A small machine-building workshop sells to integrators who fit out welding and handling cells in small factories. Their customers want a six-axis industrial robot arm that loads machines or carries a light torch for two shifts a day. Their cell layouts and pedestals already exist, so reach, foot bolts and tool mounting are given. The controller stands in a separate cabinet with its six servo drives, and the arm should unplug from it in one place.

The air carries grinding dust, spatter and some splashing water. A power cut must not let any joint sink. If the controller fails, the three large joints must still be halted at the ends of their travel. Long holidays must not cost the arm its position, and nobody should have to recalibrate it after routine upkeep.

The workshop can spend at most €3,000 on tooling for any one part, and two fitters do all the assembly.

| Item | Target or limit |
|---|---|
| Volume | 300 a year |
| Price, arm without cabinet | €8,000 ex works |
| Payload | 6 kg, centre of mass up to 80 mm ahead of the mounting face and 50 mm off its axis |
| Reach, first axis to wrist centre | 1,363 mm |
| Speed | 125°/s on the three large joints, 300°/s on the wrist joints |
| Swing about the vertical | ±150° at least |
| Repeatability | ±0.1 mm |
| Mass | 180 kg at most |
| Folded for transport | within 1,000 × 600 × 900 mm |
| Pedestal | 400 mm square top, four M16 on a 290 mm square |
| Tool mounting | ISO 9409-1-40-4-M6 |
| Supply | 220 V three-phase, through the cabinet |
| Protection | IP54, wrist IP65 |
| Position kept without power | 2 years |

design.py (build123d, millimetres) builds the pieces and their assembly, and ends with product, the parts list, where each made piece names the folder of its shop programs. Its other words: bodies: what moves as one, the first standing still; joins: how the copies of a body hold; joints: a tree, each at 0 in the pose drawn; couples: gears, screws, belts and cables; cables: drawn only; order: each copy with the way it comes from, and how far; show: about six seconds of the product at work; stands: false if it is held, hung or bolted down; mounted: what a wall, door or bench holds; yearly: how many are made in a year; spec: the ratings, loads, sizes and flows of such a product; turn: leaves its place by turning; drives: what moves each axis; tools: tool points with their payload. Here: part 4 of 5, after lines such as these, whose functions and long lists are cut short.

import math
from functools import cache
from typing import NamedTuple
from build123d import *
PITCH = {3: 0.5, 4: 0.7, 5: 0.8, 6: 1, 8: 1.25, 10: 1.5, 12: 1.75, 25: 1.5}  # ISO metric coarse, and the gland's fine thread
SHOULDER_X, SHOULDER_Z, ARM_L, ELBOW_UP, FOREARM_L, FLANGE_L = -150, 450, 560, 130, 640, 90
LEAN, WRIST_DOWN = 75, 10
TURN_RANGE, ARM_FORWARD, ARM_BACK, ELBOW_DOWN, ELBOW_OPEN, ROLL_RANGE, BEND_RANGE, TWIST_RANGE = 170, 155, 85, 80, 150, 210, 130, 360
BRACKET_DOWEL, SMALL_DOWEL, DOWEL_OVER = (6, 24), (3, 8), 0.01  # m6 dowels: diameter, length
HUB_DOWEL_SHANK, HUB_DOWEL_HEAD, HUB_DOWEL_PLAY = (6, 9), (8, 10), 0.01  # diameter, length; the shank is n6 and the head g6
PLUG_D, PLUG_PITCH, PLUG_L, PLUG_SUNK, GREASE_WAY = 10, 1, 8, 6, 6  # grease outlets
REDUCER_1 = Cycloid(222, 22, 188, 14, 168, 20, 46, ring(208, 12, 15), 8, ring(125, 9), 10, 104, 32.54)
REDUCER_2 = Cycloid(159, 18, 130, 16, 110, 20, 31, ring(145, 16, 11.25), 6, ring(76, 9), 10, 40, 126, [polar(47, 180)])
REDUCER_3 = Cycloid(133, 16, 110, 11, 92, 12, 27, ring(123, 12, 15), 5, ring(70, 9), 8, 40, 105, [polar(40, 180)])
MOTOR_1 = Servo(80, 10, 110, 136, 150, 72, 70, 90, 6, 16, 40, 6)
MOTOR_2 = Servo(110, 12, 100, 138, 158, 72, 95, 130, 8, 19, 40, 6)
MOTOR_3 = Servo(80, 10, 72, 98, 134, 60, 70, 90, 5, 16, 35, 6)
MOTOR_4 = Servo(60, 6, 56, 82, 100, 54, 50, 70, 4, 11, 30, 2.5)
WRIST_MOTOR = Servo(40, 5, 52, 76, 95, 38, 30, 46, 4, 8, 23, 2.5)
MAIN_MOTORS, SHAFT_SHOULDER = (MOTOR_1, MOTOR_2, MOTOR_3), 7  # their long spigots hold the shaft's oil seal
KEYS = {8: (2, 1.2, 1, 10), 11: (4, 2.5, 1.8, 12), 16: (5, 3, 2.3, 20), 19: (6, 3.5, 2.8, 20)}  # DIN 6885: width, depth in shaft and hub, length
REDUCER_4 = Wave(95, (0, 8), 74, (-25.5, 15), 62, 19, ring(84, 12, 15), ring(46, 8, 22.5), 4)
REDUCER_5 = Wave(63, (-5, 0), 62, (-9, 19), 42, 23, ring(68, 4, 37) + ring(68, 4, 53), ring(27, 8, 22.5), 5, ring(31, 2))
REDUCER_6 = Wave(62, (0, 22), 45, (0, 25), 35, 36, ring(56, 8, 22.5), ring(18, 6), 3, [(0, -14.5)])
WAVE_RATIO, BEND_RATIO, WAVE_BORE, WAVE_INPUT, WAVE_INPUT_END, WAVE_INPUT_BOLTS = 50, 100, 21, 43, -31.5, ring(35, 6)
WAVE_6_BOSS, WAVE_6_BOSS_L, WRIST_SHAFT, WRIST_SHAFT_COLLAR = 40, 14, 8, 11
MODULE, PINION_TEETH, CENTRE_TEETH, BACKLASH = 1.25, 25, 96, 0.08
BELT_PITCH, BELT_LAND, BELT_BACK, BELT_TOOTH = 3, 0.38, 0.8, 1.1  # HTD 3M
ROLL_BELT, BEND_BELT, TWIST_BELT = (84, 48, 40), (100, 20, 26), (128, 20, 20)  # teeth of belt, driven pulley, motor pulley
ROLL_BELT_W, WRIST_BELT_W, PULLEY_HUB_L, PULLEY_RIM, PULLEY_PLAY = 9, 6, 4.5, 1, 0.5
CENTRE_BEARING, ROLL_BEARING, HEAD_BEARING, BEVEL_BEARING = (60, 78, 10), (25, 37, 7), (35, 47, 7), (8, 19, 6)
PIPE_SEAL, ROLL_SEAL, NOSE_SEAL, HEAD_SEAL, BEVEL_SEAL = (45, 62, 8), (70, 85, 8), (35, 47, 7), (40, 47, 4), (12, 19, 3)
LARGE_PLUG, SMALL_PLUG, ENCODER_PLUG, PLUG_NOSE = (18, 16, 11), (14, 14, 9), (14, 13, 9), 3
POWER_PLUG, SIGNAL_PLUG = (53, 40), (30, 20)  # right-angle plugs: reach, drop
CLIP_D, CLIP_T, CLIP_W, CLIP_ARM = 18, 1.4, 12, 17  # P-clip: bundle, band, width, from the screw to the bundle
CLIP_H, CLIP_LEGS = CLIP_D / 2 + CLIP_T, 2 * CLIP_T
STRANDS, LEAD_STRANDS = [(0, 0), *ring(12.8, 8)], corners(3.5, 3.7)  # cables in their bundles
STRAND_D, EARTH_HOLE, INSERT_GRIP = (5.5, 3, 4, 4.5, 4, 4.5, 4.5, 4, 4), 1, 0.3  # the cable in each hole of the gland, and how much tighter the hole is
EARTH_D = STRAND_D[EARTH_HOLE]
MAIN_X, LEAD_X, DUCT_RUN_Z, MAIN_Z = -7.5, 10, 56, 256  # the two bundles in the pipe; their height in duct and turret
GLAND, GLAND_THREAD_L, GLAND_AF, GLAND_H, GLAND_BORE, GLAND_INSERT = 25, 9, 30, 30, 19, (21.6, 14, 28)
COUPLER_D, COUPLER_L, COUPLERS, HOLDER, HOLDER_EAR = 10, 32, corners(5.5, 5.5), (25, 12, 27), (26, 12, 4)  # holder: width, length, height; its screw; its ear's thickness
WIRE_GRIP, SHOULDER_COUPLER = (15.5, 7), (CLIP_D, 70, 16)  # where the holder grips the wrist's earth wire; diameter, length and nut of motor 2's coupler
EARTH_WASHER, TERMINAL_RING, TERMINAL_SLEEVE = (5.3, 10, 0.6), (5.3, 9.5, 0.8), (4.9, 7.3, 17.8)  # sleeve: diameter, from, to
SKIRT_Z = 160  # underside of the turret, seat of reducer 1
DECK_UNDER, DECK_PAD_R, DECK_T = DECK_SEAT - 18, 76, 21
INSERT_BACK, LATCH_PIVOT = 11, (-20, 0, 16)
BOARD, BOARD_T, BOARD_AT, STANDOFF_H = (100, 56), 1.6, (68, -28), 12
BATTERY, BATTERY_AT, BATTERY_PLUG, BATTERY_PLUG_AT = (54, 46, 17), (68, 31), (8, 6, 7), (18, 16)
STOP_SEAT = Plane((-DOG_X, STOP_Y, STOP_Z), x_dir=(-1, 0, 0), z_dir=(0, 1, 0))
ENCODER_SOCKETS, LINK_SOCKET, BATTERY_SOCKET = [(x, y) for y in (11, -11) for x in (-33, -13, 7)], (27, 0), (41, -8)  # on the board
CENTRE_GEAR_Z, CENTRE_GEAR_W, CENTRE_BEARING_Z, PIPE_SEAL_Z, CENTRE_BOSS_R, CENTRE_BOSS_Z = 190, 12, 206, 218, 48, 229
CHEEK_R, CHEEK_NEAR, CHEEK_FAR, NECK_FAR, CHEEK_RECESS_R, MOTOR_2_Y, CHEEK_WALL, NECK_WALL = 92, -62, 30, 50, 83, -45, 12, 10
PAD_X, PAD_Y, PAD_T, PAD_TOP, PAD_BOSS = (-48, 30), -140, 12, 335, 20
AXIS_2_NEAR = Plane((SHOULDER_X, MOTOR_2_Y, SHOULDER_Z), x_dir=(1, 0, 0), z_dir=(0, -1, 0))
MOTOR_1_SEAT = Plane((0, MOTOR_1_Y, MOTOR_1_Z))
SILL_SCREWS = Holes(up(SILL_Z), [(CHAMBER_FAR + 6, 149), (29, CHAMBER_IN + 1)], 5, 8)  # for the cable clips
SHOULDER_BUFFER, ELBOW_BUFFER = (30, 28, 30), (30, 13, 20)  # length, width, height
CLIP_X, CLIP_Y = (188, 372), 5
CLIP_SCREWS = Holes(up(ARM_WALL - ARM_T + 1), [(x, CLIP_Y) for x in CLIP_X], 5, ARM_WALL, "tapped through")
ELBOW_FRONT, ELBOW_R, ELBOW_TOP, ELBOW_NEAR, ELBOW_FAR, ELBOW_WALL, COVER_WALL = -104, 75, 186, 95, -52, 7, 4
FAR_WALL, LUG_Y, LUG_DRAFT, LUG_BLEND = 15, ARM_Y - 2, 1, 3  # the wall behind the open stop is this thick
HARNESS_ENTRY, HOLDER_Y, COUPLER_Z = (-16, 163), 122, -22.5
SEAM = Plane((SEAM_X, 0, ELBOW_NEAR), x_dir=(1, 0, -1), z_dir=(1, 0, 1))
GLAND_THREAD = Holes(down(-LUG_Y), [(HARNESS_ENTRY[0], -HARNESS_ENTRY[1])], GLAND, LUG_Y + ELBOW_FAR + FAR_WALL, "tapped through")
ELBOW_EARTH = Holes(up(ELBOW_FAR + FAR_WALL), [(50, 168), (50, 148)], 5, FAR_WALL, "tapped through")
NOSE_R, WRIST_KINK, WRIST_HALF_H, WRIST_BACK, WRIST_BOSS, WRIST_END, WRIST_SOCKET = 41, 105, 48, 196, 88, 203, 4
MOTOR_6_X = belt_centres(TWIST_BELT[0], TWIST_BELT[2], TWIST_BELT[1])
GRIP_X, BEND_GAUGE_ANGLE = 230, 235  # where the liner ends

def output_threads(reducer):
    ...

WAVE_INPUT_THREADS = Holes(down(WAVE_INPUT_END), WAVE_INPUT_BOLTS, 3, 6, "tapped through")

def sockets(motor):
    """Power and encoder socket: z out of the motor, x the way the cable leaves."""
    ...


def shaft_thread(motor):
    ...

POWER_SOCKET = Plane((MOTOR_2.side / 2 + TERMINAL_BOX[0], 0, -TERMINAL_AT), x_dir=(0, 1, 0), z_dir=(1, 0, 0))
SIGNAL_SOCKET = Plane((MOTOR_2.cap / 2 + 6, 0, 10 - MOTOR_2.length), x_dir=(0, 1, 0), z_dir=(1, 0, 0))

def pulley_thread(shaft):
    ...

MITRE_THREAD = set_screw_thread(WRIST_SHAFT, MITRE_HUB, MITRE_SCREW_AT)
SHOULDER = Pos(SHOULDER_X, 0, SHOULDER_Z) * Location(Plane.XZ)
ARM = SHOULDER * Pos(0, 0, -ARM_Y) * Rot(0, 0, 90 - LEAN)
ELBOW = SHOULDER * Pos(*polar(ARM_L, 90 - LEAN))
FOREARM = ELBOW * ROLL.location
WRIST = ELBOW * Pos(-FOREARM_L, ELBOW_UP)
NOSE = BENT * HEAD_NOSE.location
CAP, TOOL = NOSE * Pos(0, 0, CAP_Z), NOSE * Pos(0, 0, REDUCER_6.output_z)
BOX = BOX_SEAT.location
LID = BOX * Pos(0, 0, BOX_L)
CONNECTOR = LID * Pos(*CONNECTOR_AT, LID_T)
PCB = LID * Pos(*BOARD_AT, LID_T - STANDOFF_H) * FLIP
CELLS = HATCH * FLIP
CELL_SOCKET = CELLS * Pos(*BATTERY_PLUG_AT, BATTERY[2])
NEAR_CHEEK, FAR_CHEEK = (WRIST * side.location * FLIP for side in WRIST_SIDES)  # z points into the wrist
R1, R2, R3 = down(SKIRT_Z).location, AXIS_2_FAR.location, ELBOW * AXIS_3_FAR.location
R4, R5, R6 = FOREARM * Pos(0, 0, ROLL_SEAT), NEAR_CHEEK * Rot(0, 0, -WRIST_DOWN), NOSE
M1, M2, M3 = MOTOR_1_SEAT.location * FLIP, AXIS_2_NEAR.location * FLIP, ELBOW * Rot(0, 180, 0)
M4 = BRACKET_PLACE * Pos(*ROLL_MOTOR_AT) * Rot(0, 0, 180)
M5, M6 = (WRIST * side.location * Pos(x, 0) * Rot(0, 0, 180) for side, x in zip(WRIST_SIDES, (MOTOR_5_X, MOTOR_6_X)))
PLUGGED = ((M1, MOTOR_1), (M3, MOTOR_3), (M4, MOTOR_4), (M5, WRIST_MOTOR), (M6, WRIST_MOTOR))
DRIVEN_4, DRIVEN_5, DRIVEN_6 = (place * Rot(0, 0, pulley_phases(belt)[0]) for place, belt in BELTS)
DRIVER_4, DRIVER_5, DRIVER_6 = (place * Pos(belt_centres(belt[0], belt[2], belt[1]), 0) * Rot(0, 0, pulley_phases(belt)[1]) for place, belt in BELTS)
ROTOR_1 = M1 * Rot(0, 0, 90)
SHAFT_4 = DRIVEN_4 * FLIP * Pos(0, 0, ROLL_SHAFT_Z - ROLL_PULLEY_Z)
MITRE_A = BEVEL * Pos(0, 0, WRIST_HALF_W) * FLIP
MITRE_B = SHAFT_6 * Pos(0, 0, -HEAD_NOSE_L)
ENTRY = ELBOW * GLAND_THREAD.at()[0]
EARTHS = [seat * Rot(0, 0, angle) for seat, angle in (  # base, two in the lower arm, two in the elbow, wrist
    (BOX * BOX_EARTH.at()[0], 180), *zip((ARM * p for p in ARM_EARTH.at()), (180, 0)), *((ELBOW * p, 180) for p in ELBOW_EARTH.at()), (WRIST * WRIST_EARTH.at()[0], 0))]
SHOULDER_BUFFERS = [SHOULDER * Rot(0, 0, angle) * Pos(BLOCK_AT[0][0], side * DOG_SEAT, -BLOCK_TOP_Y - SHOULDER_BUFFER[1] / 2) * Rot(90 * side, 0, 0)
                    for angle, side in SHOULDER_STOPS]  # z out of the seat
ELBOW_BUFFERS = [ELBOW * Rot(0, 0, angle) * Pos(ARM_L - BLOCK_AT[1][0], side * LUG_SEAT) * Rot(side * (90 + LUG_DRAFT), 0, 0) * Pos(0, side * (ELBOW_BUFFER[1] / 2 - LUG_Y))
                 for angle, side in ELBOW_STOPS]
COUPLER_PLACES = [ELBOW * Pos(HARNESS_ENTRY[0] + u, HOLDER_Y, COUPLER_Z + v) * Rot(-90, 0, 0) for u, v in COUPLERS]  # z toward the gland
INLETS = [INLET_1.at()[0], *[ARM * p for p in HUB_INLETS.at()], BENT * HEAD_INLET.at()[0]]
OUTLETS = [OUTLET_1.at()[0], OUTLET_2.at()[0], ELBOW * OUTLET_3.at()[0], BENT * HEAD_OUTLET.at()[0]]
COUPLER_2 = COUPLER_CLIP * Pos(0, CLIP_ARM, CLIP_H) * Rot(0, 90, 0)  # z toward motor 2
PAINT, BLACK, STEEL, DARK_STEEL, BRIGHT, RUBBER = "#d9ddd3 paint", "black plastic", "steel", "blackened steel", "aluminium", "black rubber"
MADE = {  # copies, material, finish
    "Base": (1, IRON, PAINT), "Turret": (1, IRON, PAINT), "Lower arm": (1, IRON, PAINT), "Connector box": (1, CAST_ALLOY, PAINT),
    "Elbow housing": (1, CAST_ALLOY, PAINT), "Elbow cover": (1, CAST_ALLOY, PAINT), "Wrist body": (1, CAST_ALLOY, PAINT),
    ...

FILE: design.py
STANDARD = {  # copies, name; cap screws are class 12.9, and all screws but those of covers and earths go in with threadlocker; those in or on cast aluminium are tightened as class 8.8
    "Base plate screw": (6, "ISO7380 M4x8"), "Pipe screw": (4, "ISO4762 M4x10"), "Box screw": (4, "ISO4762 M6x16"),
    "Lid screw": (8, "ISO7380 M4x12"), "Connector screw": (4, "ISO4762 M5x10"), "Standoff": (4, "STANDOFF M3x12"), "Board screw": (4, "ISO4762 M3x8"),
    "Battery screw": (2, "ISO4762 M3x8"), "Case 1 screw": (12, "ISO4762 M8x35"), "Deck screw": (9, "ISO4762 M10x35"), "Stop screw": (2, "ISO4762 M10x35"),
    "Motor 1 screw": (4, "ISO4762 M6x20"), "Pinion screw": (1, "ISO7380 M5x30"), "Turret cover screw": (7, "ISO4762 M4x10"),
    "Input gear 2 screw": (1, "ISO4762 M6x50"), "Case 2 screw": (16, "ISO4762 M6x35"), "Motor 2 screw": (4, "ISO4762 M8x25"),
    "Shoulder hub screw": (9, "ISO4762 M10x35"), "Hub screw": (9, "ISO4762 M8x30"), "Block screw": (4, "ISO4762 M8x25"), "Clip screw": (5, "ISO4762 M5x8"),
    "Duct clip screw": (1, "ISO4762 M5x16"), "Base earth screw": (1, "ISO4762 M5x16"), "Arm earth screw": (2, "ISO4762 M5x8"), "Earth screw": (3, "ISO4762 M5x8"),
    "Hub cover screw": (8, "ISO7380 M4x10"), "Window cover screw": (8, "ISO7380 M4x8"), "Tie hole screw": (2, "ISO4026 M6x6"), "Input gear 3 screw": (1, "ISO4762 M5x30"), "Case 3 screw": (12, "ISO4762 M5x30"),
    "Motor 3 screw": (4, "ISO4762 M5x20"), "Holder screw": (1, "ISO4762 M5x10"), "Seam screw": (2, "ISO4762 M4x12"), "Ear screw": (2, "ISO4762 M4x16"),
    "Bracket screw": (2, "ISO4762 M5x25"), "Motor 4 screw": (4, "ISO4762 M4x16"), "Roll shaft screw": (6, "ISO4762 M3x12"),
    "Case 4 screw": (12, "ISO4762 M3x16"), "Collar screw": (8, "ISO4762 M4x35"), "Tube screw": (8, "ISO4762 M4x25"), "Wrist screw": (4, "ISO4762 M5x20"),
    "Wrist cover screw": (12, "ISO4762 M4x22"), "Wrist motor screw": (4, "ISO4762 M4x10"), "Plate screw": (8, "ISO4762 M4x12"),
    "Cheek screw": (16, "ISO4762 M3x12"), "Set screw": (7, "ISO4026 M3x4"), "Head screw": (8, "ISO4762 M5x12"), "Cap screw": (8, "ISO4762 M3x35"),
    "Flange screw": (6, "ISO4762 M3x8"), "Pipe O-ring": (1, "ORING 45x2"), "Case 1 O-ring": (1, "ORING 188x2"), "Deck O-ring": (1, "ORING 104x2"),
    "Case 2 O-ring": (1, "ORING 130x2"), "Motor 2 O-ring": (1, "ORING 95x2"), "Hub O-ring": (2, "ORING 40x2"), "Case 3 O-ring": (1, "ORING 110x2"),
    "Motor O-ring": (2, "ORING 70x2"), "Roll bearing inner ring": (1, "BEARING 6805"), "Roll bearing outer ring": (1, "BEARING 6805"),
    "Bevel bearing inner ring": (2, "BEARING 698"), "Bevel bearing outer ring": (2, "BEARING 698"), "Hatch screw": (4, "ISO7380 M4x12"),
    "Head O-ring": (1, "ORING 37x1.5"), "Case 6 O-ring": (1, "ORING 40x2"), "Cap O-ring": (1, "ORING 45x1.5"),
}
SCREW_LOOKS = {"Block screw": PAINT, "Collar screw": PAINT, "Cap screw": PAINT, "Turret cover screw": "zinc steel", "Lid screw": "zinc steel", "Connector screw": "zinc steel",
               "Hatch screw": "zinc steel"}


def spot(frame, x=0, y=0, z=0):
    return (frame * Pos(x, y, z)).position


def heading(frame, x=0, y=0, z=1):
    return spot(frame, x, y, z) - frame.position


def listed(vector):
    return [round(v, 4) for v in vector]


def tapped(holes):
    return [{"male": False, "d": holes.size, "pitch": holes.pitch, "from": listed(p.position), "to": listed(spot(p, z=-holes.depth))} for p in holes.at()]


def shank(size, length, pitch=None):
    return [{"male": True, "d": size, "pitch": pitch or PITCH[size], "from": [0, 0, 0], "to": [0, 0, -length]}]


def unit(name, material, finish, grams, threads=None, count=1):
    return count, {"bought": name, "material": material, "finish": finish, "grams": grams} | ({"threads": threads} if threads else {})


def reducer(axis, name, grams, size, finish=STEEL):
    return {f"Reducer {axis} case": unit(name, STEEL, finish, grams[0]), f"Reducer {axis} output": unit(name, STEEL, STEEL, grams[1], tapped(output_threads(size))),
            f"Reducer {axis} {REDUCER_INPUTS[axis]}": unit(name, STEEL, STEEL, grams[2], tapped(WAVE_INPUT_THREADS) if axis == 4 else None)}


def servo(piece, rating, grams, size, finish="black paint", count=1):
    seal = "an oil seal on its keyed shaft" if size in MAIN_MOTORS else "a keyed shaft"
    name = f"AC servo motor 220 V {rating}, with {seal}, a 24 V holding brake of the same torque and a 17-bit absolute encoder" + " that counts its turns without cells" * (size is WRIST_MOTOR)
    parts = {"stator": (0.55, BRIGHT, finish), "brake": (0.2, STEEL, "black paint"), "encoder": (0.05, BRIGHT, "black paint"), "rotor": (0.2, STEEL, STEEL)}
    return {f"{piece} {part}": unit(name, material, look, round(share * grams), tapped(shaft_thread(size)) if part == "rotor" and size in MAIN_MOTORS else None, count)
            for part, (share, material, look) in parts.items()}


def pulley(teeth, shaft, kind, grams, count=1):
    keyed = shaft in KEYS
    return unit(f"timing pulley HTD 3M, {teeth} teeth, {kind}, bore {shaft} " + ("with keyway" if keyed else "S7 for a shrink fit"), BRIGHT, BRIGHT, grams,
                tapped(pulley_thread(shaft)) if keyed else None, count)


def parallel_key(shaft, grams, count=1):
    return unit("parallel key DIN 6885 A {0} x {0} x {3}".format(*KEYS[shaft]), STEEL, STEEL, grams, count=count)


def dowel_pin(size, standard, grams, count):
    return unit("parallel pin {} m6 x {} to {}, hardened and ground".format(*size, standard), "hardened steel, 60 HRC", STEEL, grams, count=count)


def buffer_pad(size, grams):
    return unit("polyurethane buffer pad {} x {} x {}, 95 Shore A".format(*size), "polyurethane rubber", "#d9ddd3 plastic", grams, count=2)


def timing_belt(belt, width):
    return unit(f"timing belt HTD 3M, {width} wide, endless, {belt[0] * BELT_PITCH} long", "rubber CR", RUBBER, 6)


def lip_seal(size, grams):
    return unit("rotary shaft seal {} x {} x {}, NBR".format(*size), "rubber NBR", RUBBER, grams)


def slim_bearing(piece, size, grams):
    name = "thin section ball bearing {} x {} x {}".format(*size)
    return {f"{piece} inner ring": unit(name, STEEL, STEEL, round(0.35 * grams)), f"{piece} outer ring": unit(name, STEEL, STEEL, round(0.65 * grams))}


REDUCER_INPUTS = {1: "centre gear", 2: "input gear", 3: "input gear", 4: "input", 5: "input", 6: "input"}
HEAVY_DUTY = "heavy-duty connector, size 32B, with a power insert (40 poles and earth, 16 A 400 V), a screened signal insert (24 poles), latch and cap"
HARNESS_GLAND = "split cable gland M25 x 1.5 for leads with plugs, nylon, with a saddle clamp and a sealing insert for nine cables of 3 to 5.5"
UNITS = {
    **reducer(1, "hollow cycloidal reducer, size 50C, 32.54:1, 490 N m, with main bearings and centre gear", (3900, 9500, 1280), REDUCER_1),
    **reducer(2, "cycloidal reducer, size 42N, 126:1, 412 N m, with main bearings and input gear", (2300, 3600, 250), REDUCER_2, PAINT),
    **reducer(3, "cycloidal reducer, size 25N, 105:1, 245 N m, with main bearings and input gear", (1500, 2200, 150), REDUCER_3, PAINT),
    **reducer(4, "hollow strain wave reducer, size 20, 50:1, 25 N m, 56 N m peak, sealed and greased for life, with input flange and a crossed roller bearing for 187 N m", (1050, 240, 105), REDUCER_4),
    **reducer(5, "flat strain wave reducer, size 17, 100:1, 27 N m on average, 37 N m peak, sealed and greased for life, with crossed roller bearing and input shaft", (390, 150, 15), REDUCER_5),
    **reducer(6, "flat strain wave reducer, size 17, 50:1, 18 N m on average, 23 N m peak, sealed and greased for life, with crossed roller bearing and input shaft", (380, 160, 22), REDUCER_6, PAINT),
    **servo("Motor 1", "1000 W 3.2 N m", 3700, MOTOR_1, BRIGHT), **servo("Motor 2", "1500 W 4.8 N m", 7000, MOTOR_2),
    **servo("Motor 3", "750 W 2.4 N m", 3100, MOTOR_3), **servo("Motor 4", "200 W 0.64 N m", 1300, MOTOR_4),
    **servo("Wrist motor", "100 W 0.32 N m, 0.22 N m lasting at 3850 rpm, 5000 rpm at most", 650, WRIST_MOTOR, count=2),
    **slim_bearing("Centre bearing", CENTRE_BEARING, 105), **slim_bearing("Head bearing", HEAD_BEARING, 28),
    "Pipe seal": lip_seal(PIPE_SEAL, 18), "Roll seal": lip_seal(ROLL_SEAL, 25), "Nose seal": lip_seal(NOSE_SEAL, 9),
    "Head seal": lip_seal(HEAD_SEAL, 3), "Bevel seal": lip_seal(BEVEL_SEAL, 1),
    "Motor 4 pulley": pulley(ROLL_BELT[2], MOTOR_4.shaft, "plain", 32), "Roll pulley": pulley(ROLL_BELT[1], ROLL_BEARING[0], "flanged", 36),
    "Wrist pulley": pulley(TWIST_BELT[1], WRIST_SHAFT, "plain", 6, 2), "Bend pulley": pulley(BEND_BELT[2], WRIST_SHAFT, "flanged", 11),
    "Twist pulley": pulley(TWIST_BELT[2], WRIST_SHAFT, "flanged", 7),
    "Roll belt": timing_belt(ROLL_BELT, ROLL_BELT_W), "Bend belt": timing_belt(BEND_BELT, WRIST_BELT_W), "Twist belt": timing_belt(TWIST_BELT, WRIST_BELT_W),
    "Mitre gear": unit("mitre gear, module 1, 25 teeth, bore 8 with keyway, hardened", STEEL, DARK_STEEL, 26, tapped(MITRE_THREAD), 2),
    "Key": parallel_key(MOTOR_1.shaft, 4, 2), "Large key": parallel_key(MOTOR_2.shaft, 5), "Motor 4 key": parallel_key(MOTOR_4.shaft, 1.4), "Wrist key": parallel_key(WRIST_SHAFT, 0.3, 6),
    "Pinion washer": unit("shaft end washer 5.3 x 20 x 2.5", STEEL, "zinc steel", 6),
    "Motor 4 washer": unit("plain washer ISO 7092 4.3 x 8 x 0.5, 300 HV", STEEL, "zinc steel", 0.14, count=4),
    "Grease nipple": unit("grease nipple M6, DIN 71412 A, straight", STEEL, "zinc steel", 3, shank(6, 5.5), 4),
    "Grease plug": unit("taper plug DIN 906 M10 x 1, coated with thread sealant", STEEL, "zinc steel", 4, shank(PLUG_D, PLUG_L, PLUG_PITCH), 4),
    "Hub dowel": unit("diamond locating pin DIN 6321 C {} x {}, hardened and ground".format(*HUB_DOWEL_HEAD), "hardened steel, 56 HRC", STEEL, 4, count=2),
    "Small dowel": dowel_pin(SMALL_DOWEL, "ISO 8734", 0.4, 4),
    "Bracket dowel": dowel_pin(BRACKET_DOWEL, "ISO 8735", 5, 2),  # its thread for the puller is left undrawn
    "Stop buffer": buffer_pad(SHOULDER_BUFFER, 30), "Elbow buffer": buffer_pad(ELBOW_BUFFER, 9),
    "Coupling bush": unit("flexible coupling bush, rubber on a steel sleeve, bore 3.2, hole 6.5", "rubber NBR", RUBBER, 0.6, count=6),
    "Liner guide": unit("polymer flange bush 19 x 21, self-lubricating", "acetal (POM)", "grey plastic", 0.9),
    "Coupler holder": unit("nylon holder for four round connectors of 10 and a wire of 3, one screw M5", "PA6", BLACK, 8),
    "Power coupler": unit("miniature in-line motor connector, 6 poles, 4 A 320 V, code P", "PA6", BLACK, 5, count=2),
    "Signal coupler": unit("miniature in-line encoder connector, 6 poles and screen, code S", "PA6", "grey plastic", 5, count=2),
    "Shoulder coupler": unit("in-line motor connector, 18 across, 6 poles, 16 A 400 V", "PA6", BLACK, 30),
    "Hub grommet": unit("EPDM grommet, bore 32, hole 40, sheet 2", "rubber EPDM", RUBBER, 7, count=2),
    "Harness gland": unit(HARNESS_GLAND, "PA6", BLACK, 22, shank(GLAND, GLAND_THREAD_L)), "Gland insert": unit(HARNESS_GLAND, "rubber NBR", RUBBER, 4),
    "Liner grip": unit("slit rubber cable bush, bore 12, hole 17", "rubber EPDM", RUBBER, 2),
    "Liner bush": unit("slit rubber cable bush, bore 14, hole 17", "rubber EPDM", RUBBER, 1),
    "Pipe bush": unit("rubber cable bush, bore 36, hole 39", "rubber EPDM", RUBBER, 3, count=2),
    "Hole plug": unit("barbed rubber sealing plug, hole 10, wall 8", "silicone", "#d9ddd3 plastic", 0.8, count=4),
    "Gauge plug": unit("push-in rubber sealing plug, hole 6", "rubber EPDM", RUBBER, 0.3, count=3),
    "Way plug": unit("push-in rubber sealing plug, hole 8", "rubber EPDM", RUBBER, 0.5, count=2),
    "Cable clip": unit("nylon cable clamp for a bundle of 18, one screw M5", "PA6", BLACK, 2, count=7),
    "Earth terminal": unit("insulated ring terminal for M5 and 1.5 mm2", "copper, tinned", "zinc steel", 0.9, count=6),
    "Earth washer": unit("serrated lock washer DIN 6798 A 5.3", STEEL, "zinc steel", 0.3, count=6),
    "Battery": unit("encoder battery pack 3.6 V 7 Ah, three lithium thionyl chloride AA cells, fused, with a socket", "ABS", BLACK, 70),
    "Battery plug": unit("keyed battery plug, 2 poles", "PA6", "white plastic", 0.5),
    "Connector housing": unit(HEAVY_DUTY, BRIGHT, "dark grey paint", 210), "Connector insert": unit(HEAVY_DUTY, "PC", "grey plastic", 190),
    "Connector cap": unit(HEAVY_DUTY, "PA6", "dark grey plastic", 70), "Connector latch": unit(HEAVY_DUTY, STEEL, "zinc steel", 50),
    "Elbow plug": unit("right-angle circular motor plug, 6 poles, 20 A", BRIGHT, "black paint", 90),
    "Round plug": unit("right-angle circular encoder plug, 7 poles", BRIGHT, "chrome", 35),
    "Large plug": unit("keyed motor plug, 6 poles, 15 A", "PA6", BLACK, 8, count=2), "Small plug": unit("keyed motor plug, 6 poles, 6 A", "PA6", BLACK, 3, count=3),
    "Encoder plug": unit("keyed encoder plug, 6 poles and screen", "PA6", BLACK, 3, count=5),
}
COUNT = {name: entry[0] for table in (MADE, STANDARD, UNITS) for name, entry in table.items()}


def copies(names):
    """'Screw' gives every copy, 'Screw-2' one, 'Screw-1:4' a run."""
    found = []
    for name in names.split(", "):
        piece, numbers = (name, f"1:{COUNT[name]}") if name in COUNT else name.rsplit("-", 1)
        first, _, last = numbers.partition(":")
        found += [f"{piece}-{k}" for k in range(int(first), int(last or first) + 1)]
    return found


def motor_case(motor, copy=1):
    return ", ".join(f"{motor} {part}-{copy}" for part in ("stator", "brake", "encoder"))


def whole_motor(motor, copy=1):
    return f"{motor_case(motor, copy)}, {motor} rotor-{copy}"


def whole_reducer(axis):
    return ", ".join(f"Reducer {axis} {part}" for part in ("case", "output", REDUCER_INPUTS[axis]))


def whole_bearing(bearing, copy=1):
    return f"{bearing} inner ring-{copy}, {bearing} outer ring-{copy}"


# ---------------------------------------------------------------- the product: links, joints and drives

BODIES = {
    "base": "Base, Reducer 1 output",
    "turret": f"Turret, Reducer 1 case, Case 1 O-ring, Case 1 screw, Centre bearing outer ring, Pipe seal, {motor_case('Motor 1')}, Motor 1 screw, "
              f"Motor O-ring-1, Large plug-1, Encoder plug-1, Turret cover, Turret cover screw, Reducer 2 case, Case 2 O-ring, Case 2 screw, {motor_case('Motor 2')}, "
              "Motor 2 O-ring, Motor 2 screw, Elbow plug, Round plug, Grease nipple-1, Grease plug-2, Cable clip-3:4, Cable clip-7, Clip screw-3:5, Shoulder coupler, Stop buffer, Gauge plug-1",
    "centre gear": "Reducer 1 centre gear, Centre bearing inner ring",
    "rotor 1": "Motor 1 rotor, Key-1, Pinion, Pinion washer, Pinion screw",
    "rotor 2": "Motor 2 rotor, Large key, Reducer 2 input gear, Input gear 2 screw",
    "lower arm": "Lower arm, Reducer 2 output, Reducer 3 output, Shoulder hub screw, Hub screw, Hub dowel, Hub O-ring, Grease nipple-2:3, Stop block, Block screw, "
                 "Cable clip-1:2, Clip screw-1:2, Earth washer-2:3, Earth terminal-2:3, Arm earth screw, Hub cover, Hub grommet, Hub cover screw, "
                 "Hub gasket, Window cover, Window cover screw, Tie hole screw, Gauge plug-2:3, Way plug",
    "upper arm": f"Elbow housing, Reducer 3 case, Case 3 O-ring, Case 3 screw, {motor_case('Motor 3')}, Motor 3 screw, Motor O-ring-2, Large plug-2, Small plug-1, Encoder plug-2:3, "
                 "Grease plug-3, Harness gland, Gland insert, Coupler holder, Holder screw, Power coupler, Signal coupler, Earth washer-4:5, Earth terminal-4:5, Earth screw-1:2, "
                 "Elbow buffer, Elbow cover, Seam screw, Ear screw, Roll bracket, Bracket screw, Bracket dowel, Liner guide, Roll bearing outer ring, "
                 f"{motor_case('Motor 4')}, Motor 4 washer, Motor 4 screw, Roll belt, Reducer 4 case, Case 4 screw, Collar, Roll seal, Collar screw",
    "rotor 3": "Motor 3 rotor, Key-2, Reducer 3 input gear, Input gear 3 screw",
    "rotor 4": "Motor 4 rotor, Motor 4 pulley, Motor 4 key, Set screw-7",
    "roll shaft": "Roll shaft, Roll pulley, Coupling bush, Roll shaft screw, Reducer 4 input, Roll bearing inner ring",
    "forearm": "Forearm tube, Roll sleeve, Reducer 4 output, Cable liner, Liner grip, Liner bush, Tube screw, Small dowel-1, Wrist body, Wrist screw, Hole plug, Wrist cover, Wrist cover screw, "
               "Wrist motor stator, Wrist motor brake, Wrist motor encoder, Motor plate, Wrist motor screw, Plate screw, Small plug-2:3, Encoder plug-4:5, Bend belt, Twist belt, "
               "Earth washer-6, Earth terminal-6, Earth screw-3, Reducer 5 case, Cheek screw, Bevel housing, Bevel bearing outer ring, Bevel seal, Head bearing inner ring",
    "rotor 5": "Wrist motor rotor-1, Bend pulley, Wrist key-1, Set screw-1",
    "bend shaft": "Reducer 5 input, Wrist pulley-1, Wrist key-2, Set screw-2",
    "rotor 6": "Wrist motor rotor-2, Twist pulley, Wrist key-3, Set screw-3",
    "bevel shaft": "Bevel shaft, Wrist pulley-2, Mitre gear-1, Wrist key-4:5, Set screw-4:5, Bevel bearing inner ring",
    "head": "Head, Reducer 5 output, Head screw, Head bearing outer ring, Head seal, Grease nipple-4, Grease plug-4, Reducer 6 case, Nose cap, Nose seal, Cap screw, "
            "Small dowel-3:4, Head O-ring, Case 6 O-ring, Cap O-ring",
    "twist shaft": "Reducer 6 input, Mitre gear-2, Wrist key-6, Set screw-6",
    "flange": "Tool flange, Reducer 6 output, Small dowel-2, Flange screw",
}
PRESSED = [  # bearings, their shafts and lip seals are drawn at their nominal sizes, without their oversize
    ("Centre bearing outer ring", "Turret-1"), ("Centre bearing inner ring", "Reducer 1 centre gear-1"), ("Pipe seal", "Turret-1"), ("Roll seal", "Collar-1"),
    ("Nose seal", "Nose cap-1"), ("Roll bearing inner ring, Roll pulley, Coupling bush", "Roll shaft-1"), ("Liner guide", "Roll bracket-1"),
    ("Bevel seal", "Bevel housing-1"), ("Bevel bearing inner ring", "Bevel shaft-1"), ("Head bearing outer ring, Head seal", "Head-1"),
    ("Pipe bush", "Cable pipe-1"), ("Liner grip, Liner bush", "Cable liner-1"), ("Power coupler, Signal coupler", "Coupler holder-1"),
    ("Hub dowel", "Lower arm-1"), ("Bracket dowel", "Elbow housing-1"), ("Small dowel-1", "Forearm tube-1"), ("Small dowel-2", "Tool flange-1"),
    ("Small dowel-3:4", "Head-1"), ("Standoff", "Box lid-1"),  # they clinch into the lid
    ("Roll sleeve", "Forearm tube-1"), ("Gauge plug-1", "Turret-1"), ("Gauge plug-2:3, Way plug", "Lower arm-1"),
    # The round plugs are held by their coupling nuts and the others by latches
    ("Elbow plug", "Motor 2 stator-1"), ("Round plug", "Motor 2 encoder-1"), ("Large plug-1", "Motor 1 stator-1"), ("Encoder plug-1", "Motor 1 brake-1"),
    ("Large plug-2", "Motor 3 stator-1"), ("Encoder plug-2", "Motor 3 brake-1"), ("Small plug-1", "Motor 4 stator-1"), ("Encoder plug-3", "Motor 4 brake-1"),
    ("Small plug-2", "Wrist motor stator-1"), ("Encoder plug-4", "Wrist motor brake-1"), ("Small plug-3", "Wrist motor stator-2"), ("Encoder plug-5", "Wrist motor brake-2"),
    ("Battery plug", "Battery-1"),
]
FLOOR = Location()
ELBOW_POSE = LEAN  # how far the elbow is closed from square


def hinge(name, on_body, moves, frame, travel=None):
    return {"name": name, "type": "hinge", "on": on_body, "moves": moves, "at": listed(frame.position), "axis": listed(heading(frame))} | ({"range": travel} if travel else {})

def geared(follows, drive, ratio, axis):
    return {"follows": follows, "drive": drive, "ratio": ratio, "between": copies(f"Reducer {axis} {REDUCER_INPUTS[axis]}, Reducer {axis} output"), "unit": True}


def drive(joint, motor, copy, rated, peak, speed):
    return {"joint": joint, "by": [f"{motor} stator-{copy}", f"{motor} rotor-{copy}"], "rated": rated, "peak": peak, "speed": speed, "brake": True}


JOINTS = [
    hinge("turn", "base", "turret", Pos(0, 0, SKIRT_Z), [-TURN_RANGE, TURN_RANGE]),
    hinge("shoulder", "turret", "lower arm", SHOULDER * Pos(0, 0, -CHEEK_FAR), [LEAN - ARM_BACK, LEAN + ARM_FORWARD]),
    hinge("elbow", "lower arm", "upper arm", ELBOW * Pos(0, 0, -CHEEK_FAR), [-ELBOW_POSE - ELBOW_OPEN, ELBOW_DOWN - ELBOW_POSE]),
    hinge("roll", "upper arm", "forearm", R4, [-ROLL_RANGE, ROLL_RANGE]),
    hinge("bend", "forearm", "head", WRIST, [-BEND_RANGE - WRIST_DOWN, BEND_RANGE - WRIST_DOWN]),
    hinge("twist", "head", "flange", TOOL, [-TWIST_RANGE, TWIST_RANGE]),
    hinge("centre gear", "turret", "centre gear", Pos(0, 0, CENTRE_BEARING_Z)), hinge("rotor 1", "turret", "rotor 1", MOTOR_1_SEAT.location),
    hinge("rotor 2", "turret", "rotor 2", AXIS_2_NEAR.location), hinge("rotor 3", "upper arm", "rotor 3", ELBOW),
    hinge("roll shaft", "upper arm", "roll shaft", SHAFT_4), hinge("rotor 4", "upper arm", "rotor 4", M4),
    hinge("bend shaft", "forearm", "bend shaft", DRIVEN_5), hinge("rotor 5", "forearm", "rotor 5", M5),
    hinge("twist shaft", "head", "twist shaft", NOSE), hinge("rotor 6", "forearm", "rotor 6", M6),
    hinge("bevel shaft", "head", "bevel shaft", DRIVEN_6),  # its bearings sit in the forearm, on axis 5, but its turn counts from the head
]
COUPLES = [
    geared("centre gear", "turn", REDUCER_1.ratio, 1),
    {"follows": "rotor 1", "drive": "centre gear", "ratio": -CENTRE_TEETH / PINION_TEETH, "between": ["Pinion-1", "Reducer 1 centre gear-1"]},
    geared("rotor 2", "shoulder", REDUCER_2.ratio, 2), geared("rotor 3", "elbow", -REDUCER_3.ratio, 3), geared("roll shaft", "roll", -WAVE_RATIO, 4),
    {"follows": "rotor 4", "drive": "roll shaft", "between": ["Motor 4 pulley-1", "Roll pulley-1"], "belt": "Roll belt-1"},
    geared("bend shaft", "bend", -BEND_RATIO, 5),
    {"follows": "rotor 5", "drive": "bend shaft", "between": ["Bend pulley-1", "Wrist pulley-1"], "belt": "Bend belt-1"},
    geared("twist shaft", "twist", -WAVE_RATIO, 6),
    {"follows": "bevel shaft", "drive": "twist shaft", "ratio": -1, "between": ["Mitre gear-1", "Mitre gear-2"]},
    {"follows": "rotor 6", "drive": "bevel shaft", "between": ["Twist pulley-1", "Wrist pulley-2"], "belt": "Twist belt-1"},
]
DRIVES = [  # lasting and peak torque lie within what the motor gives through its gearing and what the reducer bears
    drive("turn", "Motor 1", 1, 315, 900, 144), drive("shoulder", "Motor 2", 1, 410, 1000, 142), drive("elbow", "Motor 3", 1, 200, 590, 171),
    drive("roll", "Motor 4", 1, 25, 56, 450), drive("bend", "Wrist motor", 1, 16, 37, 375), drive("twist", "Wrist motor", 2, 6, 18, 550) | {"with": "bend"},
]

# ---------------------------------------------------------------- the product: cables, their ways

# Each bundle lies in a braided sleeve, which the clips squeeze and which is left undrawn
# Where they twist, the cables lie loose and greased. They are rated for 360 degrees a metre: axis 1 asks 260 of 0.65 m, axes 2 and 3 ask 240 of 0.5 m,
# and axis 4 asks 310 of 0.68 m. For that, each loop is clamped untwisted with its axis at the middle of its range.
BEND_RADIUS, DUCT_JOIN, LOOP_Y, LINER_LANE = 3.7, 120, 210, 2.65  # the first in diameters
SHOULDER_MIDDLE, ELBOW_MIDDLE = LEAN + (ARM_FORWARD - ARM_BACK) / 2, (ELBOW_DOWN - ELBOW_OPEN) / 2 - ELBOW_POSE
TWISTS = {run: angle / 3 for runs, angle in (((3, 4, 5), -SHOULDER_MIDDLE), ((9, 10, 11), ELBOW_MIDDLE)) for run in runs}  # of the harness's runs, in the folded pose
BASE_LOOP = [(-85, 0), (-85, 90), (50, 90), (50, 0), (DUCT_JOIN, 0)]  # each bundle's slack for axis 1, from under the pipe to its clip
# Between the duct's clips and the lid every lead lies in a service loop, so that the lid comes off by 120 with all plugs mated.
POWER_LOOP, POWER_LANE, SIGNAL_LOOP = (238, 74), 8, (246, -70)  # x behind the lid, y to which it swings out
POWER_FORKS, EARTH_FORK, SIGNAL_FORKS = (145, 130, 145, 155, 160, 170), 175, (140, 135, 180, 140, 170, 170)  # x at which each lead leaves its bundle
SIGNAL_LEVELS = (50, 40, 35, 65, 60, 55)
ROLL_LOOP = [(58, ELBOW_UP, 0), (58, 150, 45), (16, 150, 45), (18, 152, -20), (30, 85, COUPLER_Z), (HARNESS_ENTRY[0], 85, COUPLER_Z)]  # the slack for axis 4, behind the bracket
COUPLER_RUN = (70, 20, -50, 258)  # of motor 2's lead: the straights before and behind its coupler; y and height at which it has risen again
CHAMBER_RUN = [(LEAD_X + 3.5, 148), (125, 92), (125, -62), (72, -121.5)]  # seen from above
LEADS = [("turret", Vector(*p)) for p in ((LEAD_X, 0, DECK_UNDER), (LEAD_X, 0, MAIN_Z), *[(*at, MAIN_Z) for at in CHAMBER_RUN[:3]])]  # of motors 1 and 2
ARM_RUN_Z, CLIP_RUN, SILL_RUN = -44, (CLIP_Y + CLIP_ARM, CLIP_SCREWS.face.origin.Z + CLIP_H), (SILL_SCREWS.points[0][1] + CLIP_ARM, MAIN_Z)
HARNESS = [  # the centre line of the eight cables for axes 3 to 6, from the pipe to the elbow
    ("base", Vector(MAIN_X, 0, DECK_UNDER)), ("turret", Vector(MAIN_X, 0, MAIN_Z)), ("turret", Vector(MAIN_X - 1.5, *SILL_RUN)), ("turret", Vector(-110, *SILL_RUN)),
    ("turret", Vector(SHOULDER_X, LOOP_Y, SHOULDER_Z)), ("lower arm", spot(ARM, 0, 0, ARM_RUN_Z)), ("lower arm", spot(ARM, 115, 0, ARM_RUN_Z)),
    ("lower arm", spot(ARM, CLIP_X[0] - 20, *CLIP_RUN)), ("lower arm", spot(ARM, CLIP_X[1] + 18, *CLIP_RUN)), ("lower arm", spot(ARM, 436, 0, ARM_RUN_Z)),
    ("lower arm", spot(ARM, ARM_L, 0, ARM_RUN_Z)), ("upper arm", spot(ELBOW, 0, 0, 14 - LOOP_Y)), ("upper arm", spot(ELBOW, *HARNESS_ENTRY, 14 - LOOP_Y)),
    ("upper arm", ENTRY.position),
]


def cable(diameter, corners_on):
    """Stations at the start, middle and end of each rounded corner; a corner is (body, point)."""
    runs = [(b[1] - a[1]).normalized() for a, b in zip(corners_on, corners_on[1:])]
    stations = [(*corners_on[0], runs[0])]
    for (body, corner), before, after in zip(corners_on[1:], runs, runs[1:]):
        half, radius = math.radians(before.get_angle(after)) / 2, BEND_RADIUS * diameter
        reach = max(radius * math.tan(half), 3)
        middle = [(body, corner + (after - before).normalized() * radius * (1 / math.cos(half) - 1), (before + after).normalized())] if half > 0.3 else []
        stations += [(body, corner - before * reach, before), *middle, (body, corner + after * reach, after)]
    return {"d": diameter, "finish": RUBBER, "through": [[body, listed(point), listed(way)] for body, point, way in stations + [(*corners_on[-1], runs[-1])]]}


def beside(line, offset, twists={}):
    """The corners of a strand that runs beside a harness's centre line, and turns about it on the runs that are twisted."""
    runs, point, strand = [(b[1] - a[1]).normalized() for a, b in zip(line, line[1:])], line[0][1] + offset, []
    for run, ((body, corner), before, after) in enumerate(zip(line[1:], runs, runs[1:] + runs[-1:])):
        point = corner + (point - corner).rotate(Axis((0, 0, 0), before), twists.get(run, 0))
        point += before * ((corner - point).dot(before + after) / before.dot(before + after))
        strand.append((body, point))
    return strand


def power_loop(pin, fork):
    """From a pin of the connector's insert round to +y; each column of pins has its own lane."""
    start = spot(CONNECTOR, *pin, -INSERT_BACK)
    back, side = (size - POWER_LANE * POWER_COLUMNS.index(pin[0]) for size in POWER_LOOP)
    return [start, *[Vector(x, y, start.Z) for x, y in ((back, start.Y), (back, side), (fork, side))]]


def signal_loop(socket, fork, level):
    """From a socket of the encoder board round to -y; each lead has its own level."""
    start, (back, side) = spot(PCB, *socket, BOARD_T), SIGNAL_LOOP
    return [start, Vector(back, start.Y, start.Z), Vector(back, side, level), Vector(fork, side, level)]


def source(axis, signal):
    k = axis - 1
    return signal_loop(ENCODER_SOCKETS[k], SIGNAL_FORKS[k], SIGNAL_LEVELS[k]) if signal else power_loop(POWER_PINS[k], POWER_FORKS[k])


def to_pipe(service_loop, bundle_x, u, v):
    """From the lid, through the duct and a clip and round the loop of axis 1, to a place in the pipe."""
    side = -math.copysign(1, bundle_x)
    line = [(bundle_x, 0, DECK_UNDER), *[(x, side * y, DUCT_RUN_Z + side * CLIP_H) for x, y in ((bundle_x, 0), *BASE_LOOP)]]
    (_, joined), *way = beside([("base", Vector(*p)) for p in line], Vector(u, v, 0))[::-1]
    return [*[("base", p) for p in (*service_loop, Vector(service_loop[-1].X, joined.Y, joined.Z))], *way]


def at_plug(body, frame, size, lead):
    """The last straight of a cable, into its plug."""
    return [(body, spot(frame, size[0] / 2 + run, 0, size[2] / 2)) for run in (lead, 0)]


def turret_lead(axis, signal, diameter, strand, level, end):
    """The four leads leave their clip two by two, and then stack up to pass motor 1."""
    *way, (_, corner), _ = beside(LEADS, Vector(*LEAD_STRANDS[strand], 0))
    stacked = [Vector(*p, level) for p in ((corner.X, corner.Y), *CHAMBER_RUN[2:], (end[0].X, CHAMBER_RUN[-1][1]))]
    return cable(diameter, to_pipe(source(axis, signal), LEAD_X, *LEAD_STRANDS[strand]) + way + [("turret", p) for p in stacked + end])


def shoulder_leads(diameter, strand):
    """Motor 2's plug is too large for the pipe, so it has a short lead of its own, which starts at a coupler in the chamber."""
    (before, behind, risen, level), end = COUPLER_RUN, SHOULDER_COUPLER[1] / 2
    way, outlet = beside(LEADS, Vector(*LEAD_STRANDS[strand], 0))[:2], spot(COUPLER_2, z=end + behind)
    return [cable(diameter, to_pipe(source(2, False), LEAD_X, *LEAD_STRANDS[strand]) + way + [("turret", spot(COUPLER_2, z=-z)) for z in (end + before, end)]),
            cable(diameter, [("turret", p) for p in (spot(COUPLER_2, z=end), outlet, Vector(outlet.X, risen, level),
                                                     *[Vector(x, CHAMBER_RUN[-1][1], level) for x in (CHAMBER_RUN[-1][0], POWER_2.X)], POWER_2)])]


def to_elbow(hole, depth):
    """Of the strand that arrives at a hole of the gland: its place in the pipe, and its corners from there to this depth behind the gland."""
    mouth, strands = spot(ENTRY, *STRANDS[hole]), {at: beside(HARNESS, Vector(*at, 0), TWISTS) for at in STRANDS}
    place = min(strands, key=lambda at: (strands[at][-1][1] - mouth).length)
    *way, (body, corner), (_, end) = strands[place]
    return place, way + [(body, corner + mouth - end), (body, mouth - heading(ENTRY) * depth)]


def arm_lead(axis, signal, hole, tail):
    place, way = to_elbow(hole, tail[0])
    return cable(STRAND_D[hole], to_pipe(source(axis, signal), MAIN_X, *place) + way + tail[1:])


def at_terminal(body, seat, rise, run=13):
    """The last bend of an earth wire, into its ring terminal."""
    end, height = TERMINAL_SLEEVE[2], EARTH_WASHER[2] + 2
    return [(body, spot(seat, x, 0, z)) for x, z in ((end + run, rise), (end + run, height), (end, height))]


def arm_earths():
    """From the connector to the lower arm, and from there into the elbow; each passes a clip before it leaves the bundle for its terminal."""
    place, way = to_elbow(EARTH_HOLE, GLAND_THREAD.depth + 26)
    first_fork, second_fork = (("lower arm", way[k][1] + heading(ARM, run, 0, 0)) for k, run in ((6, 50), (7, -85)))
    return [cable(EARTH_D, [*to_pipe(power_loop(EARTH_PINS[1], EARTH_FORK), MAIN_X, *place), *way[:7], first_fork, *at_terminal("lower arm", EARTHS[1], 0)[1:]]),
            cable(EARTH_D, [*at_terminal("lower arm", EARTHS[2], 0, 30)[:0:-1], second_fork, *way[7:], *at_terminal("upper arm", EARTHS[3], 26)])]


def elbow_tail(frame, size, z):
    return [z + LUG_Y, *at_plug("upper arm", frame, size, (ELBOW.inverse() * frame).position.Z - size[0] / 2 - z)]


def coupler_tail(place):
    return [(ELBOW.inverse() * place).position.Z + LUG_Y, ("upper arm", spot(place, z=COUPLER_L / 2))]


def roll_loop(y, z):
    """A lane's corners from under the couplers, round the loop and through the liner."""
    line = [("forearm", spot(WRIST, GRIP_X - 14)), *[("upper arm", spot(ELBOW, *p)) for p in (*ROLL_LOOP, (HARNESS_ENTRY[0], HOLDER_Y, COUPLER_Z))]]
    lane = heading(WRIST, 0, y * LINER_LANE, z * LINER_LANE)
    return [*beside(line, lane)[-2::-1], ("forearm", line[0][1] + lane)]


def wrist_lead(diameter, coupler, frame, y, z):
    """The grip stops its twist but lets it be drawn forward out of the loop, so that the motor is plugged in before it is lowered into the wrist."""
    plug, start, (_, *way) = (WRIST.inverse() * frame).position, spot(coupler, z=-COUPLER_L / 2), roll_loop(y, z)
    return cable(diameter, [("upper arm", start), ("upper arm", Vector(start.X, start.Y, way[0][1].Z)), *way,
                            ("forearm", spot(WRIST, WRIST_BACK, math.copysign(22, plug.Y), 0.8 * plug.Z)), *at_plug("forearm", frame, SMALL_PLUG, MOTOR_6_X + 12 - plug.X)])


def wrist_earth():
    """The holder's rib grips it between its terminal and the loop."""
    start, end = at_terminal("upper arm", EARTHS[4], 0, 8)[:0:-1], at_terminal("forearm", EARTHS[5], -26, 19)
    gripped = [("upper arm", spot(ELBOW, HARNESS_ENTRY[0] + WIRE_GRIP[0], y, ELBOW_FAR + FAR_WALL + WIRE_GRIP[1])) for y in (ELBOW_EARTH.points[1][1], ROLL_LOOP[-1][1])]
    return cable(EARTH_D, [*start, *gripped, *roll_loop(0, 0)[1:], *[("forearm", spot(WRIST, *p)) for p in ((WRIST_BACK - 2, 15, -15), (176, 29, -22))], *end])


POWER_COLUMNS = (32, 20, 8, -4)
POWER_PINS, EARTH_PINS = [(u, v) for u in POWER_COLUMNS[:3] for v in (-16, -28)], [(-34, 24), (POWER_COLUMNS[3], -28)]
(POWER_1, SIGNAL_1), (POWER_3, SIGNAL_3), (POWER_4, SIGNAL_4), (POWER_5, SIGNAL_5), (POWER_6, SIGNAL_6) = (
    [frame * socket.location for socket in sockets(motor)] for frame, motor in PLUGGED)
POWER_2, SIGNAL_2 = (spot(M2 * socket.location, drop, 0, reach) for socket, (reach, drop) in ((POWER_SOCKET, POWER_PLUG), (SIGNAL_SOCKET, SIGNAL_PLUG)))
LINK, BACKUP = spot(PCB, *LINK_SOCKET, BOARD_T), spot(PCB, *BATTERY_SOCKET, BOARD_T)
LINK_PINS, CELL_LEAD, BOX_EARTH_PIN = spot(CONNECTOR, 26, 24, -INSERT_BACK), spot(CELL_SOCKET, z=BATTERY_PLUG[2]), spot(CONNECTOR, *EARTH_PINS[0], -INSERT_BACK)
CELL_LOOP = [Vector(SIGNAL_LOOP[0], y, z) for y, z in ((CELL_LEAD.Y, CELL_LEAD.Z), (0, CELL_LEAD.Z), (0, 140), (BACKUP.Y, 140), (BACKUP.Y, BACKUP.Z))]  # the hatch comes off by 150
EARTH_LOOP = [Vector(*p) for p in ((250, BOX_EARTH_PIN.Y, BOX_EARTH_PIN.Z), (250, -15, 146), (220, -15, 146), (220, -122, 146))]
SHOULDER_LEADS = shoulder_leads(7, 2)
CABLES = [
    turret_lead(1, False, 7, 3, 265, [at_plug("turret", POWER_1, LARGE_PLUG, 0)[0][1]]),
    SHOULDER_LEADS[0],
    turret_lead(1, True, 5, 0, 252, [at_plug("turret", SIGNAL_1, ENCODER_PLUG, 0)[0][1]]),
    turret_lead(2, True, 5, 1, 247, [Vector(-36, CHAMBER_RUN[-1][1], PAD_TOP + 15), SIGNAL_2 - (0, 0, 25), SIGNAL_2]),
    arm_lead(3, False, 0, elbow_tail(POWER_3, LARGE_PLUG, 12)), arm_lead(3, True, 4, elbow_tail(SIGNAL_3, ENCODER_PLUG, 9)),
    arm_lead(4, False, 6, elbow_tail(POWER_4, SMALL_PLUG, 14)), arm_lead(4, True, 7, elbow_tail(SIGNAL_4, ENCODER_PLUG, 14)),
    arm_lead(5, False, 3, coupler_tail(COUPLER_PLACES[0])), arm_lead(5, True, 2, coupler_tail(COUPLER_PLACES[1])),
    arm_lead(6, False, 5, coupler_tail(COUPLER_PLACES[2])), arm_lead(6, True, 8, coupler_tail(COUPLER_PLACES[3])),
    cable(7, [("base", p) for p in (LINK, Vector(234, LINK.Y, LINK.Z), Vector(234, LINK.Y, LINK_PINS.Z), Vector(234, LINK_PINS.Y, LINK_PINS.Z), LINK_PINS)]),
    cable(2.5, [("base", p) for p in (CELL_LEAD, *CELL_LOOP, BACKUP)]),
    cable(EARTH_D, [("base", p) for p in (BOX_EARTH_PIN, *EARTH_LOOP)] + at_terminal("base", EARTHS[0], 0)[1:]), *arm_earths(), wrist_earth(),
    wrist_lead(4.5, COUPLER_PLACES[0], POWER_5, -1, 1), wrist_lead(4, COUPLER_PLACES[1], SIGNAL_5, -1, -1),
    wrist_lead(4.5, COUPLER_PLACES[2], POWER_6, 1, -1), wrist_lead(4, COUPLER_PLACES[3], SIGNAL_6, 1, 1),
    SHOULDER_LEADS[1],
]

# ---------------------------------------------------------------- the product: order of assembly

def first(names):
    return {"put": copies(names)}


def put(names, frame, travel, way=(0, 0, 1)):
    """It comes along the frame's z axis, or the way given in that frame."""
    return {"put": [names] if names.startswith("@") else copies(names), "from": listed(heading(frame, *way)), "travel": travel}


def steer(names, frame, *moves):
    return {"put": [names] if names.startswith("@") else copies(names), "path": [listed(heading(frame, *move)) for move in moves]}


def group(name, *steps):
    return {"group": name, "steps": list(steps)}


def wound(name):
    # An endless belt is hooked over its flanged pulley and slid sideways onto the plain one; the motor is then drawn back and screwed tight
    return {"put": copies(name), "in_place": "wound"}


BACK, OUT = (0, 0, -1), (1, 0, 0)


def fit_hub(name, number, frame, way=(0, 0, 1), key=None):
    return [steer(key or f"Wrist key-{number}", frame, (-3, 0, 0), (0, 0, 25 * way[2])), put(name, frame, 40, way), put(f"Set screw-{number}", frame, 25, OUT)]


def fit_earth(copy, screw):
    return [put(name, EARTHS[copy - 1], 90) for name in (f"Earth washer-{copy}", f"Earth terminal-{copy}", screw)]


def fit_ports(inlet=None, outlet=None):
    return [put(f"{name}-{k}", places[k - 1], 20) for name, k, places in (("Grease nipple", inlet, INLETS), ("Grease plug", outlet, OUTLETS)) if k]


def fit_wrist_motor(copy, frame, pulley_name, driver, plugs):
    return [group(f"wrist motor {copy}", first(whole_motor("Wrist motor", copy)), put(f"Motor plate-{copy}", frame, 30),
                  put(f"Wrist motor screw-{2 * copy - 1}:{2 * copy}", frame, 100, BACK), *fit_hub(pulley_name, 2 * copy - 1, driver),
                  put(f"Small plug-{copy + 1}, Encoder plug-{copy + 3}", plugs, 15)),
            put(f"@wrist motor {copy}", frame, 110), put(f"Plate screw-{4 * copy - 3}:{4 * copy}", frame, 30)]


# Both looms go in finished and tested, before the covers. The main loom's plugs and couplers pass pipe, grommets and the gland's hole one by one;
# its clips and the gland's saddle are drawn tight with the lower arm 35 degrees forward of upright and the elbow 35 degrees open from square.
# The wrist loom goes back through the liner, couplers first. For a new roll belt the couplers are parted, and motor 4 and the bracket drawn off.
# The turret is warmed to 60 C for reducer 1: its seat opens by 0.03, so the centre bearing enters with no force on its balls.
# The input gears of reducers 2 and 3 go in on their motors' shafts
ORDER = [
    first("Base"), *fit_ports(outlet=1),
    group("turret", first("Turret"), put("Pipe seal", R1, 80), put("Case 1 O-ring", R1, 10),
          group("reducer 1", first(whole_reducer(1)), put(whole_bearing("Centre bearing"), R1, 15, BACK)),  # a split anvil backs the centre gear under its teeth
          put("@reducer 1", R1, 70), put("Case 1 screw", R1, 60), put("Deck O-ring", R1, 10)),
    put("@turret", FLOOR, 60), put("Deck screw", R1, 150), put("Turn stop", STOP_SEAT.location, 60), put("Stop screw", STOP_SEAT.location, 50),
    group("pipe", first("Cable pipe"), put("Pipe O-ring", FLOOR, 140), put("Pipe bush-2", R1, 15)), put("@pipe", R1, 240), put("Pipe screw", R1, 120), put("Pipe bush-1", FLOOR, 50),
    put("Cable clip-5", R1, 100), put("Cable clip-6", R1, 100), put("Duct clip screw", R1, 100), put("Cable clip-3:4", FLOOR, 40), put("Clip screw-3:4", FLOOR, 40),
    group("shoulder coupler", first("Shoulder coupler"), put("Cable clip-7", COUPLER_2, 50, BACK)), put("@shoulder coupler", FLOOR, 60), put("Clip screw-5", FLOOR, 60),
    put("Stop buffer-1", SHOULDER_BUFFERS[0], 20), put("Stop buffer-2", SHOULDER_BUFFERS[1], 20),
    group("motor 1", first(whole_motor("Motor 1")), put("Key-1", ROTOR_1, 10, OUT), put("Pinion", M1, 50), put("Pinion washer", M1, 10),
          put("Pinion screw", M1, 40), put("Motor O-ring-1", M1, 70)),
    put("@motor 1", FLOOR, 400), put("Motor 1 screw", FLOOR, 350), put("Large plug-1, Encoder plug-1", POWER_1, 50),
    put("Grease nipple-1", FLOOR, 60), put("Grease plug-2", SHOULDER, 40),
    put("Case 2 O-ring", R2, 50), put(whole_reducer(2), R2, 120), put("Case 2 screw", R2, 70),
    group("motor 2", first(whole_motor("Motor 2")), put("Large key", M2, 10, OUT), put("Motor 2 O-ring", M2, 50),
          put("Elbow plug, Round plug", M2, 30, OUT)),
    put("@motor 2", SHOULDER, 180), put("Motor 2 screw", SHOULDER, 190), put("Input gear 2 screw", R2, 110), put("Hub O-ring-1", R2, 10),
    group("lower arm", first("Lower arm"), put("Hub dowel", ARM, 20), put("Grease nipple-2:3", R2, 60), put("Stop block", ARM, 20), put("Block screw", ARM, 30),
          steer("Cable clip-1:2", ARM, (0, -16, 0), (0, 0, 80)), put("Clip screw-1:2", ARM, 80), *fit_earth(2, "Arm earth screw-1"), *fit_earth(3, "Arm earth screw-2"),
          put("Tie hole screw", ARM, 80)),
    put("@lower arm", R2, 30), put("Shoulder hub screw", R2, 80),
    group("elbow", first("Elbow housing"), put("Elbow buffer-1", ELBOW_BUFFERS[0], 20), put("Elbow buffer-2", ELBOW_BUFFERS[1], 20),
          put("Case 3 O-ring", R3, 45), put(whole_reducer(3), R3, 70), put("Case 3 screw", R3, 60),
          group("motor 3", first(whole_motor("Motor 3")), put("Key-2", M3, 10, OUT), put("Motor O-ring-2", M3, 45)),
          put("@motor 3", ELBOW, 140), put("Motor 3 screw", ELBOW, 150), put("Input gear 3 screw", R3, 80), put("Hub O-ring-2", R3, 10), *fit_ports(outlet=3),
          group("roll drive", first("Roll shaft"), put("Coupling bush", FOREARM, 12), put(whole_reducer(4), FOREARM, 15), put("Roll shaft screw", FOREARM, 200, BACK),
                put("Roll pulley", DRIVEN_4, 40), put(whole_bearing("Roll bearing"), DRIVEN_4, 15)),
          put("@roll drive", FOREARM, 240), put("Case 4 screw", FOREARM, 40), wound("Roll belt"),
          steer("Roll bracket", ELBOW, (70, 0, 0), (0, 0, 200)), put("Bracket dowel", R3, 30), put("Bracket screw", R3, 30),
          group("motor 4", first(whole_motor("Motor 4")), *fit_hub("Motor 4 pulley", 7, DRIVER_4, BACK, "Motor 4 key"), put("Small plug-1, Encoder plug-3", POWER_4, 15)),
          put("@motor 4", FOREARM, 180, BACK), put("Motor 4 washer", FOREARM, 160, BACK), put("Motor 4 screw", FOREARM, 160, BACK),
          steer("Large plug-2", POWER_3, (0, 0, 4), (-90, 0, 0)), steer("Encoder plug-2", SIGNAL_3, (0, 0, 4), (-90, 0, 0)),
          put("Harness gland, Gland insert", R3, 25),
          group("collar", first("Collar"), put("Roll seal", FOREARM, 35, BACK)), put("@collar", FOREARM, 20), put("Collar screw", FOREARM, 45)),
    put("@elbow", ELBOW, 60), put("Hub screw", R3, 80),
    group("tube", first("Forearm tube"), put("Roll sleeve", FOREARM, 20, BACK), put("Cable liner", FOREARM, 150, BACK), put("Liner grip", FOREARM, 60), put("Small dowel-1", FOREARM, 10)),
    put("@tube", FOREARM, 270), put("Tube screw", FOREARM, 190),
    *[steer(name, ELBOW, (15, 0, 0), (0, 28, 0), (60, 0, 0), (0, 0, 150)) for name in ("Liner guide", "Liner bush")],
    *fit_earth(4, "Earth screw-1"), *fit_earth(5, "Earth screw-2"),
    group("couplers", first("Coupler holder"), put("Power coupler, Signal coupler", COUPLER_PLACES[0], 30)),
    steer("@couplers", ELBOW, (0, 0, 10), (0, 28, 0), (0, 0, 160)), put("Holder screw", ELBOW, 160),
    put("Wrist body", FOREARM, 15), put("Wrist screw", FOREARM, 260), put("Hole plug", FOREARM, 140), *fit_earth(6, "Earth screw-3"),
    group("head", first("Head"), *fit_ports(4, 4), put("Small dowel-3:4", WRIST, 15), put("Head O-ring", WRIST, 15)),
    put("@head", FOREARM, 90), put(whole_reducer(5), WRIST, 40), put("Cheek screw-1:8", WRIST, 25), put("Head screw", WRIST, 95, BACK),
    *fit_hub("Wrist pulley-1", 2, DRIVEN_5), put(whole_bearing("Head bearing"), WRIST, 35, BACK), put("Head seal", WRIST, 25, BACK),
    group("bevel drive", first("Bevel housing"), group("bevel shaft", first("Bevel shaft"), put(whole_bearing("Bevel bearing", 2), FAR_CHEEK, 50, BACK)),
          put("@bevel shaft", FAR_CHEEK, 55), put(whole_bearing("Bevel bearing", 1), FAR_CHEEK, 25, BACK),  # each time the press's sleeve bears on the inner ring
          put("Bevel seal", FAR_CHEEK, 25), *fit_hub("Mitre gear-1", 5, MITRE_A, BACK), *fit_hub("Wrist pulley-2", 4, DRIVEN_6)),
    put("@bevel drive", WRIST, 50, BACK), put("Cheek screw-9:16", WRIST, 25, BACK),
    group("twist drive", first(whole_reducer(6)), *fit_hub("Mitre gear-2", 6, MITRE_B, BACK), put("Case 6 O-ring", NOSE, 40, BACK)), put("@twist drive", NOSE, 50),
    put("Cap O-ring", NOSE, 20), group("cap", first("Nose cap"), put("Nose seal", NOSE, 15)), put("@cap", NOSE, 20), put("Cap screw", NOSE, 50),
    group("flange", first("Tool flange"), put("Small dowel-2", NOSE, 10, BACK)), put("@flange", NOSE, 15), put("Flange screw", NOSE, 25),
    *fit_wrist_motor(1, M5, "Bend pulley", DRIVER_5, POWER_5), *fit_wrist_motor(2, M6, "Twist pulley", DRIVER_6, POWER_6), wound("Bend belt"), wound("Twist belt"),
    # The wrist covers, the flanges under them, the elbow cover, the window covers, the turret cover, the base plate, the connector box and its lid
    # are bedded in a bead of silicone, which is left undrawn. The window cover screws go in with it too, for their holes run through
    put("Wrist cover-1", M5, 30), put("Wrist cover screw-1:6", M5, 40), put("Wrist cover-2", M6, 30), put("Wrist cover screw-7:12", M6, 40),
    put("Elbow cover", ELBOW, 150), put("Seam screw", ELBOW * SEAM.location, 70), put("Ear screw", ELBOW, 140),
    put("Window cover", ARM, 30), put("Window cover screw", ARM, 40), put("Hub gasket", R2, 15),
    group("shoulder cover", first("Hub cover-1"), put("Hub grommet-1", R2, 10)), put("@shoulder cover", R2, 15),

    group("elbow hub cover", first("Hub cover-2"), put("Hub grommet-2", R3, 10)), put("@elbow hub cover", R3, 15), put("Hub cover screw", R2, 20),
    put("Base plate", R1, 15), put("Base plate screw", R1, 25),
    put("Connector box", BOX, 20), put("Box screw", BOX, 90), *fit_earth(1, "Base earth screw"),
    group("lid", first("Box lid"), put("Standoff", LID, 15), put("Encoder board", PCB, 15), put("Board screw", PCB, 15),
          put("Connector housing, Connector insert, Connector cap, Connector latch", LID, 20), put("Connector screw", LID, 60)),
    put("@lid", LID, 120), put("Lid screw", LID, 20),
    group("hatch", first("Battery hatch"), put("Hatch gasket", CELLS, 10), put("Battery", CELLS, 15), put("Battery screw", CELLS, 30), put("Battery plug", CELLS, 15)),
    put("@hatch", LID, 150), put("Hatch screw", LID, 20),
    # Here the gauge pins set the zero; then their holes are plugged and the turret is closed
    put("Gauge plug-1", FLOOR, 20), steer("Gauge plug-2", ARM, (0, 0, 10), (120, 0, 0)), steer("Gauge plug-3", ARM, (0, 0, 10), (0, -90, 0)),
    put("Way plug", R2, 20), put("Turret cover", FLOOR, 40), put("Turret cover screw", FLOOR, 30),
]

product = {
    "name": "Six-axis industrial robot arm",
    "yearly": 300,
    "pieces": {
        **{name: {"folder": name.lower().replace(" ", "_"), "material": material, "finish": finish} for name, (_, material, finish) in MADE.items()},
        **{name: {"bought": sold_as} | ({"finish": SCREW_LOOKS[name]} if name in SCREW_LOOKS else {}) for name, (_, sold_as) in STANDARD.items()},
        **{name: entry for name, (_, entry) in UNITS.items()},
    },
    "bodies": {body: copies(names) for body, names in BODIES.items()},
    "joins": [*[[copy, seat, "press"] for names, seat in PRESSED for copy in copies(names)], *[[copy, "Wrist body-1", "snap"] for copy in copies("Hole plug")],
              *[[copy, seat, "glue"] for name, seat in (("Stop buffer", "Turret-1"), ("Elbow buffer", "Elbow housing-1")) for copy in copies(name)],
              ["Shoulder coupler-1", "Cable clip-7", "clamp"],
              ["Cable liner-1", "Forearm tube-1", "glue"]],  # the guide in the roll bracket carries its other end
    "joints": JOINTS,
    "couples": COUPLES,
    "drives": DRIVES,
